We need a smart battery management board for the 48 V lithium packs we sell to e-bike, scooter and power tool makers. It has to guard every cell against overcharge and deep discharge, cut off on overload, keep the cells level, watch their temperature and talk to a phone by 2.4 GHz radio. Most packs have 13 cells in series, but I want the same bare board to serve 14 cells later (58.8 V full). The motor controllers draw 30 A without a break and 90 A for a second on starting. A dead short can reach about 1 kA, and the pack has its own main fuse.

Room in the pack is tight: 75 x 65 mm and 14 mm high with all plugs in, not counting the two power leads, which the builder bends where there's space. It lies flat on an insulating sheet over the cells, in still air of up to 40 °C, and it shakes with the vehicle. The pack's case keeps the rain out. Keep it under 60 g with its leads, and lose no more than 4 W at 30 A, leads included. The pack's wiring is 12 AWG. The tap harness ends in a 14-way HY 2.0 plug and our setup cable in a 4-way one. The builders need at least 80 mm of wire to each joint and to the cell to be watched.

We'll make 100,000 a year. It's a middle-priced product: no frills, but it can't feel cheap or come back. I'd like a visible sign on each one that it passed its final test. We're an ordinary electronics assembler with placement lines, soldering, test and hand assembly, and we buy circuit boards and moulded, cast, machined, pressed, extruded and cut parts from the usual trade suppliers.

# The design

**What the pack asks of the board**

- Voltage: 54.6 V full with 13 cells, 58.8 V with 14.
- Current: 30 A without end, 90 A for one second, and a short of up to 1 kA.
- Heat: at most 4 W, in still air at 40 °C.
- Room: 75 x 65 x 14 mm with plugs in; 60 g with leads.
- Nothing metal may cover the antenna, and vibration must not loosen anything.

**Design decisions**

1. **Switch the negative line with MOSFETs.** In the positive line, N-channel gates would need a supply about 12 V above the pack. In the negative line, a plain 12 V rail drives them. One lead (B-) goes to the cells and one (C-) to load and charger. The price is that the setup socket is not isolated; the buyer must be asked whether the setup cable has an isolator, which it needs.

2. **Use four MOSFETs, in two banks of two, drain to drain.** A single bank blocks only one direction, because of its body diodes. The chosen 100 V type has 1.5 mΩ, so the path has 1.5/2 + 1.5/2 = 1.5 mΩ and loses 30² x 1.5 mΩ = 1.35 W. Two 1 mΩ shunts in parallel lose 0.45 W, and two 100 mm leads of 3.3 mm² about 0.94 W. With the board's copper and warm MOSFETs I estimate 3.5 W. One MOSFET in each bank would add 1.35 W and break the 4 W limit.

3. **Put the board between two aluminium plates.** About 2.6 W stays on the board. The plates have faces of about 2,230 and 2,950 mm². At 12 W/m²K they rise 2.6 / (12 x 0.0052) = 42 K, counting the path through the sheet into the cells as no better than air. The top plate alone would rise 97 K. A closed cast case loses too: its walls would be cut open for sockets on three sides, two leads and the antenna, and the pack already keeps water out.

4. **Let hard stops set the gaps, and soft pads fill them.** The MOSFETs are 2.3 mm high. Standoffs hold the top plate 3.7 mm over the board, so a 2 mm pad is squeezed to 1.4 mm, or 30 percent. Spacers hold the bottom plate 3 mm under the board, so a 4 mm pad is squeezed by 25 percent. The screws clamp metal and board, not the MOSFETs. I expect the plates to bow about 0.2 mm, which leaves about 20 percent.

5. **Clinch threaded standoffs into the top plate.** Nuts would be loose parts to hold, four to a board. A brass standoff gives both stop and thread. Its toothed head sinks flush into the softer aluminium, which flows into a groove under the head. An M2 x 10 screw enters from below, reaches 3.9 mm into it and ends 1.3 mm short of the outer face. A preload of 250 N puts 250 / 2.6 = 96 MPa on the ring where the standoff bears on the board, well under the brass's yield of about 300 MPa.

6. **Cut the plates round what stands up or radiates.** The top plate leaves at least 1 mm round the socket housings and 3.3 mm round the leads. Both plates are open over the antenna: 6.7 x 23.8 mm above, 6.7 x 29.4 mm below. The bottom plate is also notched under both lead joints.

7. **Insulate with film in front of the pads.** The balance socket's tails stick out 1.8 mm below the board and end 1.2 mm from the bottom plate. A 0.1 mm polyester film on each plate covers most of the electronics in front of the MOSFETs. Both films stop before the pads, which lie on bare plate for the sake of heat. Beside the pads, only the air gap and the board's varnish insulate.

8. **Help the copper with strips.** Current enters at one lead hole and must spread to two MOSFETs 11 mm apart. A tinned copper strip of 3 x 15.2 x 0.3 mm does this beside the C- lead. A narrower one, 1.5 x 7.6 mm, serves the shunts. Thicker copper over the whole board would cost more for two small places.

9. **Give the board one tap hole more than the socket needs.** Thirteen cells need 14 taps. A fifteenth hole in the same 2 mm row takes the 14-cell socket.

**How each piece is made at 100,000 a year**

- *Board:* four-layer FR4, 52 x 63 x 1.6 mm, parts on both sides.
- *Plates:* stamped from 1.5 mm sheet and anodised, with rounded corners. The top is 5052-H32, soft enough to clinch; the bottom is 6061-T6 with coined countersinks. Holes lie near the edges, so they are pierced before blanking.
- *Standoffs:* turned from C360 brass, with a through thread.
- *Strips:* embossed and blanked from copper, then tinned. Flat metal must remain between the pips.
- *Films, pads, stickers:* die cut; the films have open notches in place of small holes.
- *Bought:* MOSFETs and other electronics, spacers, screws, HY 2.0 sockets, leads, and a 10 kΩ probe on 100 mm wires. The socket housings are high-temperature nylon, which the two small ones need in the reflow oven.

**From bare board to tested unit**

1. Reflow the underside with its spacers, then the top with MOSFETs, strips and the two small sockets.
2. Solder the balance socket and leads, load firmware, test on simulated cells, and varnish.
3. Clinch the standoffs into the top plate from outside; add film and pad.
4. Add film and pad to the bottom plate.
5. Stack top plate, board and bottom plate upside down in a nest. Drive four screws with low-strength thread locker.
6. Plug in the probe, test under load, and apply two green stickers.

**Check against the brief**

- *Size:* met. With plugs standing out 2.2 mm it is 65.1 x 54.7 mm, and 12.6 mm high over the plug latch, within 75 x 65 x 14 mm. The leads are left out, as the brief allows; as laid out they rise to about 21 mm where they bend.
- *Flat underside:* not shown. The screw heads are flush as drawn, but the plate's bow under the pad must be measured.
- *Mass:* about 53 g with leads by estimate, to be weighed on first samples.
- *Loss:* 3.5 W by estimate, to be tested.
- *30 A at 40 °C:* to be tested in a pack; I expect plates at about 82 °C. Cells commonly bear only 60 °C, so the heat reaching them through the sheet must be worked out before release.
- *90 A for one second:* to be tested. Each MOSFET carries 45 A and makes about 45² x 1.5 mΩ = 3 W.
- *1 kA short:* to be tested. With 1 µH in the loop the current rises with a time constant of 18 µs. A trip at 250 A with 15 µs of delay therefore breaks about 670 A. If the short is at the pack's plug, the monitor's top and lowest inputs may pass their voltage limits for some microseconds. Both must be measured on first samples, and clamps sized beforehand for the 1 µH x 670² / 2 = 0.22 J stored in the loop, plus what the cells feed in while the current dies away.
- *14 cells:* to be tested; the holes are there, and 58.8 V is well under the MOSFETs' 100 V.
- *Cell protection, overload cut-off, levelling, temperature and radio:* to be tested.
- *Plugs and wiring:* met; 14-way and 4-way HY 2.0 sockets, 12 AWG leads, 100 mm of lead and probe wire against the 80 mm asked.
- *Vibration:* to be tested. The screws are locked, but the power leads have no strain relief on the board, so the builder must tie them down. The buyer has yet to confirm this; otherwise the board needs a tie point by each lead.
- *Sign of passing:* met, by the stickers.
- *Volume and price:* the processes suit the volume; not costed. Feel and returns are to be tried on first samples.

Other trade-offs:

- A reversed charger puts 54.6 + 54.6 = 109 V across 100 V MOSFETs and destroys them, so the pack needs a keyed charging plug. This stays open until the buyer answers; without one, the MOSFETs must be rated above 2 x 58.8 = 118 V.
- The brass round the M2 thread is only 0.48 mm thick, and 0.35 mm at the groove.
- A failed board is replaced whole, and its leads must be unsoldered.

design.py (build123d, millimetres) builds the pieces and their assembly, and ends with product, the parts list, where each made piece names the folder of its shop programs. Its other words: joins: how the copies of a body hold; after: joints that move first; order: each copy with the way it comes from, and how far; set: formed after fitting; part_of: the larger machine; yearly: how many are made in a year; spec: the ratings, loads, sizes and flows of such a product; tools: tool points with their payload; harnesses: wires and cables with their ends, holds and runs, cut to length.

FILE: design.py
"""Smart battery management board for a 48 V, 30 A lithium pack, between two heat spreaders."""
from build123d import *


# Board; places count from its front left corner
WIDTH, LENGTH, CORNER_R, BOARD_T = 52, 63, 2, 1.6
POSTS = [(2.7, 60), (49.3, 44.8), (2.7, 12.7), (49.3, 2.8)]
SCREW_HOLE = 2.2
SLOT_AT, SLOT_L, SLOT_W = (3.1, 2.2), 4.2, 2
SWITCH_HOLES, SWITCH_HOLE = [(1.5, 6.9), (4.3, 6.9)], 1
B_LEAD, C_LEAD, LEAD_HOLE = (48.1, 59.1), (3.9, 50.9), 2.8  # for 12 AWG

# Plates and films: corners as (x, y, radius)
PLATE_T = 1.5
DIE_ROLL, ANTENNA_X, ANTENNA_Y = 0.4, 45.3, 6.6
TOP_OUTLINE = [
    (0, LENGTH, 3), (0, 56.7, 2.5), (9.5, 56.7, 1.5), (9.5, 44.7, 1.5), (0, 44.7, 2),  # round the C- lead
    (0, 32.7, 2), (11, 32.7, 2), (11, 17.2, 2), (0, 17.2, 2.5),  # round the serial socket
    (0, 9.2, 2.5), (41.4, 9.2, 1.5), (41.4, 0, 2), (WIDTH, 0, 1.5),  # round the balance socket
    (WIDTH, ANTENNA_Y, 1.5), (ANTENNA_X, ANTENNA_Y, 2), (ANTENNA_X, 30.4, 2),  # beside the antenna
    (41.4, 30.4, 1.5), (41.4, 41.9, 2), (WIDTH, 41.9, 2),  # round the probe socket
    (WIDTH, 53, 2), (42.3, 53, 2), (42.3, LENGTH, 1.5)]  # round the B- lead
BOTTOM_OUTLINE = [  # it runs on under the tie slot; notched under both lead joints and the antenna
    (0, LENGTH, CORNER_R), (0, 55, 1), (8, 55, 2), (8, 47, 2), (0, 47, 1), (0, 0, CORNER_R), (WIDTH, 0, CORNER_R),
    (WIDTH, ANTENNA_Y, 1.5), (ANTENNA_X, ANTENNA_Y, 2), (ANTENNA_X, 36, 2), (WIDTH, 36, 1.5),
    (WIDTH, 55, 1), (44, 55, 2), (44, LENGTH, 1)]
FILM_T, FILM_BACK = 0.1, 40  # the films end before the thermal pads, which lie on the metal
TOP_FILM = [(x, y, 1.5) for x, y in [
    (0.5, FILM_BACK), (0.5, 33.2), (11.5, 33.2), (11.5, 16.7), (6, 16.7), (6, 9.7),
    (44.8, 9.7), (44.8, 30), (41, 30), (41, FILM_BACK)]]
BOTTOM_FILM = [(x, y, 1.5) for x, y in [
    (0.5, FILM_BACK), (0.5, 15.5), (5.5, 15.5), (5.5, 10), (0.5, 10), (0.5, 4), (6, 4), (6, 0.5),
    (44.8, 0.5), (44.8, FILM_BACK)]]

# Fastening: ISO metric M2 x 0.4; small countersunk heads to JCIS 10-70 lie flush in the bottom plate
THREAD, THREAD_PITCH, SCREW_L, HEAD_D, SINK_D = 2, 0.4, 10, 3, 3.2
SPACER_D, SPACER_BORE, SPACER_H = 4, 2.4, 3
# Clinch standoffs: the toothed head is pressed flush into the plate, whose softer metal flows into the groove under it
KNURL_D, KNURL_ROOT, KNURL_TEETH = 3.7, 3.3, 20
KNURL_H, GROOVE_D, GROOVE_W = 0.4, 2.7, 0.7
POST_HOLE, POST_D, POST_LEAD = 3, 2.95, 0.05

# Power stage: MOSFETs in JEDEC MO-299 packages, drain to drain
FET_L, FET_W, FET_H = 10.4, 9.9, 2.3
FET_CENTRE, FET_PITCH = (25, 51.5), (14, 11)
FETS = [(FET_CENTRE[0] + side * FET_PITCH[0] / 2, FET_CENTRE[1] + row * FET_PITCH[1] / 2, turn)
        for side, turn in ((1, 180), (-1, 0)) for row in (1, -1)]
PAD_L, PAD_W, PAD_R, PAD_T, PAD_FITTED = 25, 21, 1, 2, 1.4  # free and squeezed
BOTTOM_PAD_L, BOTTOM_PAD_W, BOTTOM_PAD_T = 22, 18, 4  # squeezed to the spacers' height

# Embossed strips, beside the C- lead and beside the shunts: pips across and along
BUS_AT, SHUNT_STRIP_AT, STRIP_T, STRIP_R = (8.2, 51), (49.2, 52.4), 0.3, 0.3
PIP_D, PIP_H, PIP_PITCH = 0.4, 0.3, (1.5, 1.9)
BUS_PIPS, SHUNT_PIPS = (2, 8), (1, 4)  # both run on under the top plate

# Latching wire-to-board sockets of the HY 2.0 series: ways, and (x, y, turn) of the mouth
BALANCE_WAYS, BALANCE_AT = 14, (24.4, 0.1, 0)
SERIAL_WAYS, SERIAL_AT = 4, (0.9, 25.1, -90)
PROBE_WAYS, PROBE_AT = 2, (51.2, 36.3, 90)
PITCH, PIN, PIN_Z, PIN_TIP, PIN_HOLE = 2, 0.5, 2.6, 1.7, 0.9
TAIL_Y, TAIL_L, THROUGH_TAIL = 8.3, 2, 3.4
SOCKET_END, SOCKET_D, SOCKET_H, RIB_H = 2.9, 7.8, 5.2, 0.6
WELL_END, WELL_D, WELL_H, WINDOW_D = 1.4, 6, 3.8, 3.2
CATCH_FROM, CATCH_TO = 3.5, 4.8
TAB_W, TAB_L, TAB_T, TAB_H = 1, 3.5, 0.25, 2.5
PLUG_OUT, PLUG_PLAY, LATCH_W, LATCH_T = 2.2, 0.1, 3.2, 0.6

LEAD_D, LEAD_BEND, B_HEADING, C_HEADING = 4.6, 12, -13, 205
LEAD_L, LEAD_REACH, B_END, C_END = 100, 36, (84, -6), (-30, -20)
BEAD_D, BEAD_L, BEAD_XY, PROBE_WIRE = 3, 7, (72, 14), 100

STICKER_D, STICKER_T, STICKERS = 10, 0.05, [(37.4, 50.8), (28.1, 49.7)]

# Heights over the floor
POST_H = FET_H + PAD_FITTED
POST_L = POST_H + PLATE_T
Z_BOARD = PLATE_T + SPACER_H
Z_PARTS = Z_BOARD + BOARD_T
Z_TOP = Z_PARTS + POST_H

ON_FLOOR = (Align.CENTER, Align.CENTER, Align.MIN)
FROM_MOUTH = (Align.CENTER, Align.MIN, Align.MIN)
FLIPPED = (180, 0, 0)


def seat(x, y, turn=0):
    """The place of a part that stands on the board."""
    return Location((x, y, Z_PARTS), (0, 0, turn))


def pin_row(ways):
    """Pin places across a socket, from pin 1 on the right."""
    return [((ways - 1) / 2 - k) * PITCH for k in range(ways)]


def strip_size(pips):
    """Width and length of a strip: one pitch for each pip."""
    return [count * pitch for count, pitch in zip(pips, PIP_PITCH)]


# One hole more than the socket has pins: the 14-cell socket uses it
TAP_HOLES = [(BALANCE_AT[0] - PITCH / 2 + x, BALANCE_AT[1] + TAIL_Y) for x in pin_row(BALANCE_WAYS + 1)]


def make_sheet(corners, thickness):
    with BuildPart() as sheet:
        with BuildSketch() as outline:
            Polygon(*[(x, y) for x, y, _ in corners], align=None)
            for x, y, radius in corners:
                fillet(outline.vertices().sort_by_distance((x, y, 0))[0], radius)
        extrude(amount=thickness)
    return sheet.part


def make_board():
    with BuildPart() as board:
        with BuildSketch():
            RectangleRounded(WIDTH, LENGTH, CORNER_R, align=Align.MIN)
            with Locations(SLOT_AT):
                SlotOverall(SLOT_L, SLOT_W, mode=Mode.SUBTRACT)
        extrude(amount=BOARD_T)
        for places, d in ((POSTS, SCREW_HOLE), (SWITCH_HOLES, SWITCH_HOLE), ([B_LEAD, C_LEAD], LEAD_HOLE), (TAP_HOLES, PIN_HOLE)):
            with Locations(*places):
                Hole(d / 2)
    return board.part


def make_knurl():
    with BuildSketch() as knurl:
        Polygon(*[Vector((KNURL_D, KNURL_ROOT)[k % 2] / 2, 0).rotate(Axis.Z, k * 180 / KNURL_TEETH)
                  for k in range(2 * KNURL_TEETH)], align=None)
    return knurl.sketch


def make_top_blank():
    with BuildPart() as blank:
        add(make_sheet(TOP_OUTLINE, PLATE_T))
        fillet(blank.edges().group_by(Axis.Z)[-1], DIE_ROLL)
        with Locations(*POSTS):
            Hole(POST_HOLE / 2)
    return blank.part


def make_top_plate():
    """The blank as the standoffs leave it: sunk under their heads, and closed into their grooves."""
    with BuildPart() as plate:
        add(make_top_blank())
        with BuildSketch(Plane.XY.offset(PLATE_T)), Locations(*POSTS):
            add(make_knurl())
        extrude(amount=-KNURL_H, mode=Mode.SUBTRACT)
        with BuildSketch(Plane.XY.offset(PLATE_T - KNURL_H)), Locations(*POSTS):
            Circle(POST_HOLE / 2)
            Circle(GROOVE_D / 2, mode=Mode.SUBTRACT)
        extrude(amount=-GROOVE_W)
    return plate.part


def make_bottom_plate():
    """Its outer face lies on z = 0."""
    with BuildPart() as plate:
        add(make_sheet(BOTTOM_OUTLINE, PLATE_T))
        with Locations(*[Location((x, y, 0), FLIPPED) for x, y in POSTS]):
            CounterSinkHole(SCREW_HOLE / 2, SINK_D / 2, counter_sink_angle=90)
    return plate.part


def make_top_film():
    return make_sheet(TOP_FILM, FILM_T)


def make_bottom_film():
    return make_sheet(BOTTOM_FILM, FILM_T)


def make_thermal_pad(length=PAD_L, width=PAD_W, thickness=PAD_T):
    with BuildPart() as pad:
        with BuildSketch():
            RectangleRounded(length, width, PAD_R)
        extrude(amount=thickness)
    return pad.part


def make_bottom_pad():
    return make_thermal_pad(BOTTOM_PAD_L, BOTTOM_PAD_W, BOTTOM_PAD_T)


def make_standoff():
    """It stands on its head."""
    with BuildPart() as standoff:
        extrude(make_knurl(), amount=KNURL_H)
        Cylinder(GROOVE_D / 2, POST_L, align=ON_FLOOR)
        with Locations((0, 0, KNURL_H + GROOVE_W)):
            Cylinder(POST_D / 2, POST_L - KNURL_H - GROOVE_W, align=ON_FLOOR)
        chamfer(standoff.edges().sort_by(Axis.Z)[-1], POST_LEAD)
        Hole(THREAD / 2)
    return standoff.part


def make_spacer():
    with BuildPart() as spacer:
        Cylinder(SPACER_D / 2, SPACER_H, align=ON_FLOOR)
        Hole(SPACER_BORE / 2)
    return spacer.part


def make_bus_strip(pips=BUS_PIPS):
    with BuildPart() as strip:
        with BuildSketch():
            RectangleRounded(*strip_size(pips), STRIP_R)
        extrude(amount=STRIP_T)
        for z, mode in ((STRIP_T, Mode.ADD), (0, Mode.SUBTRACT)):  # embossed pips, which fill with solder
            with Locations((0, 0, z)), GridLocations(*PIP_PITCH, *pips):
                Cone(PIP_D / 2 + PIP_H, PIP_D / 2, PIP_H, align=ON_FLOOR, mode=mode)
    return strip.part


def make_shunt_strip():
    return make_bus_strip(SHUNT_PIPS)


def make_sticker():
    with BuildPart() as sticker:
        Cylinder(STICKER_D / 2, STICKER_T, align=ON_FLOOR)
    return sticker.part


def make_screw():
    with BuildPart() as screw:
        with BuildSketch(Plane.XZ):
            Polygon((0, 0), (0, -SCREW_L), (THREAD / 2, -SCREW_L), (THREAD / 2, (THREAD - SINK_D) / 2),
                    (HEAD_D / 2, (HEAD_D - SINK_D) / 2), (HEAD_D / 2, 0), align=None)
        revolve()
        chamfer(screw.edges().sort_by(Axis.Z)[0], 0.25)
        with BuildSketch():  # cross recess
            Rectangle(1.6, 0.4)
            Rectangle(0.4, 1.6)
        extrude(amount=-0.6, mode=Mode.SUBTRACT)
    return screw.part


def make_mosfet():
    with BuildPart() as mosfet:
        Box(FET_L, FET_W, FET_H, align=ON_FLOOR)
        with Locations((FET_L / 2, 0)):  # drain tab
            Box(1.3, FET_W, 0.5, align=ON_FLOOR)
        with Locations((-FET_L / 2, 0)), GridLocations(0, 1.2, 1, 8):  # gate and source leads
            Box(1.3, 0.8, 0.5, align=ON_FLOOR)
    return mosfet.part


def make_socket(ways, rib_w, rib_l, floor_notch, surface):
    """The housing, with its mouth toward -y; the surface-mount kind has seats for two anchor tabs."""
    span = (ways - 1) * PITCH
    width, window = span + 2 * SOCKET_END, max(span - 0.5, LATCH_W + 2 * PLUG_PLAY)
    with BuildPart() as socket:
        Box(width, SOCKET_D, SOCKET_H, align=FROM_MOUTH)
        with GridLocations(width - rib_w, 0, 2, 1):  # ribs that guard the latch
            Box(rib_w, rib_l, SOCKET_H + RIB_H, align=FROM_MOUTH)
        chamfer(socket.edges().group_by(Axis.Z)[-1], 0.2)
        with Locations((0, SOCKET_D)), GridLocations(width - 1, 0, 2, 1):  # rear feet
            Box(1, 1.4 if surface else 0.9, 2, align=FROM_MOUTH)
        with BuildSketch(Plane.YZ):  # catch with a 30 degree lead-in
            Polygon((CATCH_FROM, SOCKET_H), (CATCH_TO, SOCKET_H), (CATCH_TO, SOCKET_H + RIB_H), (CATCH_FROM + 1, SOCKET_H + RIB_H), align=None)
        extrude(amount=window / 2 - 0.7, both=True)
        with BuildSketch(Plane.XZ), Locations((0, PIN_Z)):
            Rectangle(span + 2 * WELL_END, WELL_H)
        extrude(amount=-WELL_D, mode=Mode.SUBTRACT)
        Box(window, floor_notch, PIN_Z, align=FROM_MOUTH, mode=Mode.SUBTRACT)
        with Locations((0, 0, PIN_Z)):
            Box(window, WINDOW_D, SOCKET_H, align=FROM_MOUTH, mode=Mode.SUBTRACT)
        with Locations(*[(x, SOCKET_D, PIN_Z) for x in pin_row(ways)]):
            Box(PIN, SOCKET_D, PIN, mode=Mode.SUBTRACT)
            if not surface:  # a groove behind each pin
                Cylinder(0.5, SOCKET_H, mode=Mode.SUBTRACT)
        if surface:
            with Locations((0, 0, TAB_H)), GridLocations(width - TAB_W, 0, 2, 1):
                Box(TAB_W, TAB_L, SOCKET_H, align=FROM_MOUTH, mode=Mode.SUBTRACT)
    return socket.part


def make_contacts(ways, surface):
    """The pins of a socket, with tails through the board, or flat on it beside two anchor tabs."""
    tail = [(TAIL_Y, PIN / 2), (TAIL_Y + TAIL_L, PIN / 2)] if surface else [(TAIL_Y, -THROUGH_TAIL)]
    side = pin_row(ways)[0] + SOCKET_END
    with BuildPart() as contacts:
        with BuildSketch(*[Plane.YZ.offset(x) for x in pin_row(ways)]):
            with BuildLine():
                FilletPolyline((PIN_TIP, PIN_Z), (TAIL_Y, PIN_Z), *tail, radius=PIN)
            trace(line_width=PIN)
        extrude(amount=PIN / 2, both=True)
        if surface:
            with BuildSketch(Plane.XZ):
                with Locations((side, 0)):
                    Rectangle(TAB_T, TAB_H, align=Align.MIN)
                    Rectangle(0.6, TAB_T, align=Align.MIN)
                mirror(about=Plane.YZ)
            extrude(amount=-TAB_L)
    return contacts.part


def make_plug():
    """The probe's plug."""
    width, height = (PROBE_WAYS - 1) * PITCH + 2 * (WELL_END - PLUG_PLAY), WELL_H - 2 * PLUG_PLAY
    under, barb = SOCKET_H + RIB_H + PLUG_PLAY, CATCH_TO + PLUG_PLAY
    with BuildPart() as plug:
        with BuildSketch(Plane.XZ.offset(PLUG_OUT)), Locations((0, PIN_Z)):
            Rectangle(width, height)
        extrude(amount=-PLUG_OUT - WELL_D)
        with Locations((0, -PLUG_OUT, PIN_Z - height / 2)):  # finger flange
            Box(width + 0.6, 0.6, height, align=FROM_MOUTH)
        with BuildSketch(Plane.YZ):  # latch arm with its barb
            Polygon((-PLUG_OUT, PIN_Z), (0.8 - PLUG_OUT, PIN_Z), (0.8 - PLUG_OUT, under), (barb, under), (barb, under - 0.5),
                    (barb + 0.8, under), (barb + 0.8, under + LATCH_T), (-PLUG_OUT, under + LATCH_T), align=None)
        extrude(amount=LATCH_W / 2, both=True)
        with Locations((0, 2.5, under + LATCH_T)):
            Box(1, 4.5, 0.3, mode=Mode.SUBTRACT)
        with Locations(*[(x, WELL_D, PIN_Z) for x in pin_row(PROBE_WAYS)]):
            Box(PIN, 2 * WELL_D, PIN, mode=Mode.SUBTRACT)
    return plug.part


def make_probe():
    with BuildPart() as probe:
        Cylinder(BEAD_D / 2, BEAD_L, align=ON_FLOOR)
        fillet(probe.edges().sort_by(Axis.Z)[-1], 1.4)
    return probe.part


PLUG_END = [PROBE_AT[0] + PLUG_OUT, PROBE_AT[1], Z_PARTS + PIN_Z]
BEAD_AT = [*BEAD_XY, BEAD_D / 2]

if __name__ == "__main__":
    standoff, spacer, screw, mosfet, sticker = make_standoff(), make_spacer(), make_screw(), make_mosfet(), make_sticker()
    assembly = Compound(children=[
        Location((0, 0, Z_BOARD)) * make_board(),  # Board-1
        Location((0, 0, Z_TOP)) * make_top_plate(),  # Top plate-1
        Location((0, 0, 0)) * make_bottom_plate(),  # Bottom plate-1
        Location((0, 0, Z_TOP - FILM_T)) * make_top_film(),  # Top film-1
        Location((0, 0, PLATE_T)) * make_bottom_film(),  # Bottom film-1
        Location((*FET_CENTRE, Z_TOP - PAD_T)) * make_thermal_pad(),  # Thermal pad-1
        Location((*FET_CENTRE, PLATE_T)) * make_bottom_pad(),  # Bottom pad-1
        *[Location((x, y, Z_TOP + PLATE_T), FLIPPED) * standoff for x, y in POSTS],  # Standoff
        *[Location((x, y, PLATE_T)) * spacer for x, y in POSTS],  # Spacer
        *[Location((x, y, 0), FLIPPED) * screw for x, y in POSTS],  # Screw
        *[seat(*place) * mosfet for place in FETS],  # MOSFET
        seat(*BUS_AT) * make_bus_strip(),  # Bus strip-1
        seat(*SHUNT_STRIP_AT) * make_shunt_strip(),  # Shunt strip-1
        seat(*BALANCE_AT) * make_socket(BALANCE_WAYS, rib_w=2.1, rib_l=6.6, floor_notch=0.6, surface=False),  # Balance socket-1
        seat(*BALANCE_AT) * make_contacts(BALANCE_WAYS, surface=False),  # Balance contacts-1
        seat(*SERIAL_AT) * make_socket(SERIAL_WAYS, rib_w=2.7, rib_l=6.6, floor_notch=1.4, surface=True),  # Serial socket-1
        seat(*SERIAL_AT) * make_contacts(SERIAL_WAYS, surface=True),  # Serial contacts-1
        seat(*PROBE_AT) * make_socket(PROBE_WAYS, rib_w=1.7, rib_l=6.6, floor_notch=1.4, surface=True),  # Probe socket-1
        seat(*PROBE_AT) * make_contacts(PROBE_WAYS, surface=True),  # Probe contacts-1
        seat(*PROBE_AT) * make_plug(),  # Probe plug-1
        Location(BEAD_AT, (0, -90, 0)) * make_probe(),  # Probe-1
        *[Location((x, y, Z_TOP + PLATE_T)) * sticker for x, y in STICKERS],  # Sticker
    ])

UP, DOWN, FOUR, SOCKETS = [0, 0, 1], [0, 0, -1], range(1, 5), ("Balance", "Serial", "Probe")
VOLTS, AMPS = 48, 30


def power_lead(net, ref, hole, heading, end, colour):
    """A lead that rises from its hole, bends over, and comes down toward the front."""
    way = Vector(1, 0).rotate(Axis.Z, heading)
    side = Plane((*hole, Z_PARTS + 1), x_dir=way, z_dir=way.cross(Vector(UP)))
    bend = [Vector(LEAD_BEND, 0) - Vector(LEAD_BEND, 0).rotate(Axis.Z, -angle) for angle in range(5, 91, 5)]
    points = [list(side.from_local_coords(p)) for p in (*bend, Vector(LEAD_REACH, LEAD_BEND))]
    return {"name": f"{net} lead", "after": "@electronics",
            "ends": {"pad": {"board": "Board-1", "ref": ref, "out": UP}, "pack": {"by": "open", "at": [*end, LEAD_D / 2], "out": [0, 1, 0]}},
            "runs": [{"via": ["pad", LEAD_L, *points, "pack"], "dressed": True}],
            "wires": [[net, "pad.1", "pack.1", f"AWG12 silicone {colour}", AMPS]]}


product = {
    "name": "Smart battery management board",
    "yearly": 100000,
    "part_of": "lithium battery pack",  # which brings the case, the main fuse and the tap harness
    "pieces": {
        "Board": {"folder": "board", "material": "FR4", "finish": "#0f7a3a plastic"},
        "Top plate": {"folder": "top_plate", "material": "aluminium 5052-H32", "finish": "aluminium", "set": True},
        "Bottom plate": {"folder": "bottom_plate", "material": "aluminium 6061-T6", "finish": "aluminium"},
        "Top film": {"folder": "top_film", "material": "polyester film", "finish": "clear"},
        "Bottom film": {"folder": "bottom_film", "material": "polyester film", "finish": "clear"},
        "Thermal pad": {"folder": "thermal_pad", "material": "silicone", "finish": "grey rubber"},  # ceramic-filled gel, drawn unsqueezed
        "Bottom pad": {"folder": "bottom_pad", "material": "silicone", "finish": "grey rubber"},  # the same gel
        "Standoff": {"folder": "standoff", "material": "brass C360", "finish": "brass"},
        "Spacer": {"bought": f"round solder-on spacer {SPACER_D} x {SPACER_BORE} x {SPACER_H}, tinned brass", "material": "brass C360", "finish": "tin"},
        "Bus strip": {"folder": "bus_strip", "material": "copper ETP", "finish": "tin"},
        "Shunt strip": {"folder": "shunt_strip", "material": "copper ETP", "finish": "tin"},
        "Sticker": {"folder": "sticker", "material": "kraft paper", "finish": "#08b03c paper"},
        "Screw": {"bought": f"countersunk screw JCIS 10-70 M{THREAD}x{SCREW_L}", "material": "cold-heading steel C10C", "finish": "zinc steel",
                  "threads": [{"male": True, "d": THREAD, "pitch": THREAD_PITCH, "from": [0, 0, (THREAD - SINK_D) / 2], "to": [0, 0, -SCREW_L]}]},
        "MOSFET": {"bought": "N-channel MOSFET IPT015N10N5, 100 V, 1.5 mOhm, TOLL", "finish": "black plastic", "material": "epoxy moulding compound", "grams": 0.8},
        # The sockets are of high-temperature nylon, which bears the reflow oven
        **{f"{name} {part}": {"bought": f"HY 2.0 side-entry socket, {ways} ways, 250 V 3 A", "finish": finish, "material": material}
           for name, ways in zip(SOCKETS, (BALANCE_WAYS, SERIAL_WAYS, PROBE_WAYS))
           for part, finish, material in (("socket", "#f2ead2 plastic", "PA9T V0"), ("contacts", "tin", "brass C260"))},
        "Probe plug": {"bought": "HY 2.0 latching crimp plug, 2 ways", "finish": "white plastic", "material": "PA6 V0"},
        "Probe": {"bought": "NTC thermistor 10k, epoxy bead with leads", "finish": "black plastic", "material": "cast epoxy", "grams": 0.1},
    },
    "joins": [
        *[[f"Standoff-{k}", "Top plate-1", "stake"] for k in FOUR],  # clinched
        *[[f"Screw-{k}", f"Standoff-{k}", "glue"] for k in FOUR],  # low-strength thread locker, which a driver undoes
        *[[f"{name}-{k}", "Board-1", "solder"] for name in ("MOSFET", "Spacer") for k in FOUR],
        *[[f"{name} contacts-1", "Board-1", "solder"] for name in SOCKETS],
        ["Bus strip-1", "Board-1", "solder"], ["Shunt strip-1", "Board-1", "solder"], ["Probe plug-1", "Probe socket-1", "snap"],
        # Films and stickers come with their adhesive, and the pads cling by their tack until the screws squeeze them
        ["Top film-1", "Top plate-1", "glue"], ["Bottom film-1", "Bottom plate-1", "glue"],
        ["Thermal pad-1", "Top plate-1", "glue"], ["Bottom pad-1", "Bottom plate-1", "glue"],
        ["Sticker-1", "Top plate-1", "glue"], ["Sticker-2", "Top plate-1", "glue"],  # the second's edge laps over the first
    ],
    "order": [
        # Spacers, MOSFETs, strips and small sockets share the board's two reflows; its varnish follows the last solder joint
        {"group": "electronics", "steps": [
            {"put": ["Board-1"]},
            {"put": [f"Spacer-{k}" for k in FOUR], "from": DOWN, "travel": 10},
            {"put": [*[f"MOSFET-{k}" for k in FOUR], "Bus strip-1", "Shunt strip-1"], "from": UP, "travel": 10},
            *[{"put": [f"{name} socket-1", f"{name} contacts-1"], "from": UP, "travel": 10} for name in SOCKETS]]},
        {"group": "cover", "steps": [
            {"put": ["Top plate-1"]},
            {"put": [f"Standoff-{k}" for k in FOUR], "from": UP, "travel": 10},
            {"put": ["Top film-1"], "from": DOWN, "travel": 10},
            {"put": ["Thermal pad-1"], "from": DOWN, "travel": 10}]},
        {"group": "base", "steps": [
            {"put": ["Bottom plate-1"]},
            {"put": ["Bottom film-1"], "from": UP, "travel": 10},
            {"put": ["Bottom pad-1"], "from": UP, "travel": 10}]},
        {"put": ["@electronics"]},
        {"put": ["@cover"], "from": UP, "travel": 20},
        {"put": ["@base"], "from": DOWN, "travel": 15},  # the stack lies on its cover in a nest until it is screwed
        {"put": [f"Screw-{k}" for k in FOUR], "from": DOWN, "travel": 15},
        {"put": ["Probe plug-1", "Probe-1"], "from": [1, 0, 0], "travel": 15},
        {"put": ["Sticker-1"], "from": UP, "travel": 10},
        {"put": ["Sticker-2"], "from": UP, "travel": 10},
    ],
    "harnesses": [
        power_lead("B-", "J5", B_LEAD, B_HEADING, B_END, "blue"),
        power_lead("C-", "J6", C_LEAD, C_HEADING, C_END, "black"),
        {"name": "Probe lead", "after": "Probe plug-1",
         "ends": {"plug": {"on": "Probe socket-1", "drawn": "Probe plug-1", "by": "JST PA 2", "at": PLUG_END, "out": [1, 0, 0], "row": [0, -1, 0]},
                  "bead": {"on": "Probe-1", "by": "lead", "at": BEAD_AT, "out": [1, 0, 0], "row": [0, 1, 0], "pitch": 1.4}},
         "runs": [{"via": ["plug", PROBE_WIRE, "bead"], "cover": "bonded"}],
         "wires": [["NTC", "plug.1", "bead.1", "AWG24 black", 0.001], ["GND", "plug.2", "bead.2", "AWG24 black", 0.001]]},
    ],
    # Watts and grams count the leads; the height is over the sockets
    "spec": {"volts": VOLTS, "amps": AMPS, "ka": 1, "watts_lost": 3.5, "cooling": "AN", "ip": 0, "grams": 53, "size": [None, LENGTH, 12],
             "mates": [["Balance socket-1", "HY 2.0 socket 14"], ["Serial socket-1", "HY 2.0 socket 4"], ["Probe socket-1", "HY 2.0 socket 2"]],
             "swap": {"pull": UP, "grip": "Top plate-1", "release": "unplug the taps, unsolder the leads", "live": False, "tools": True}},
}
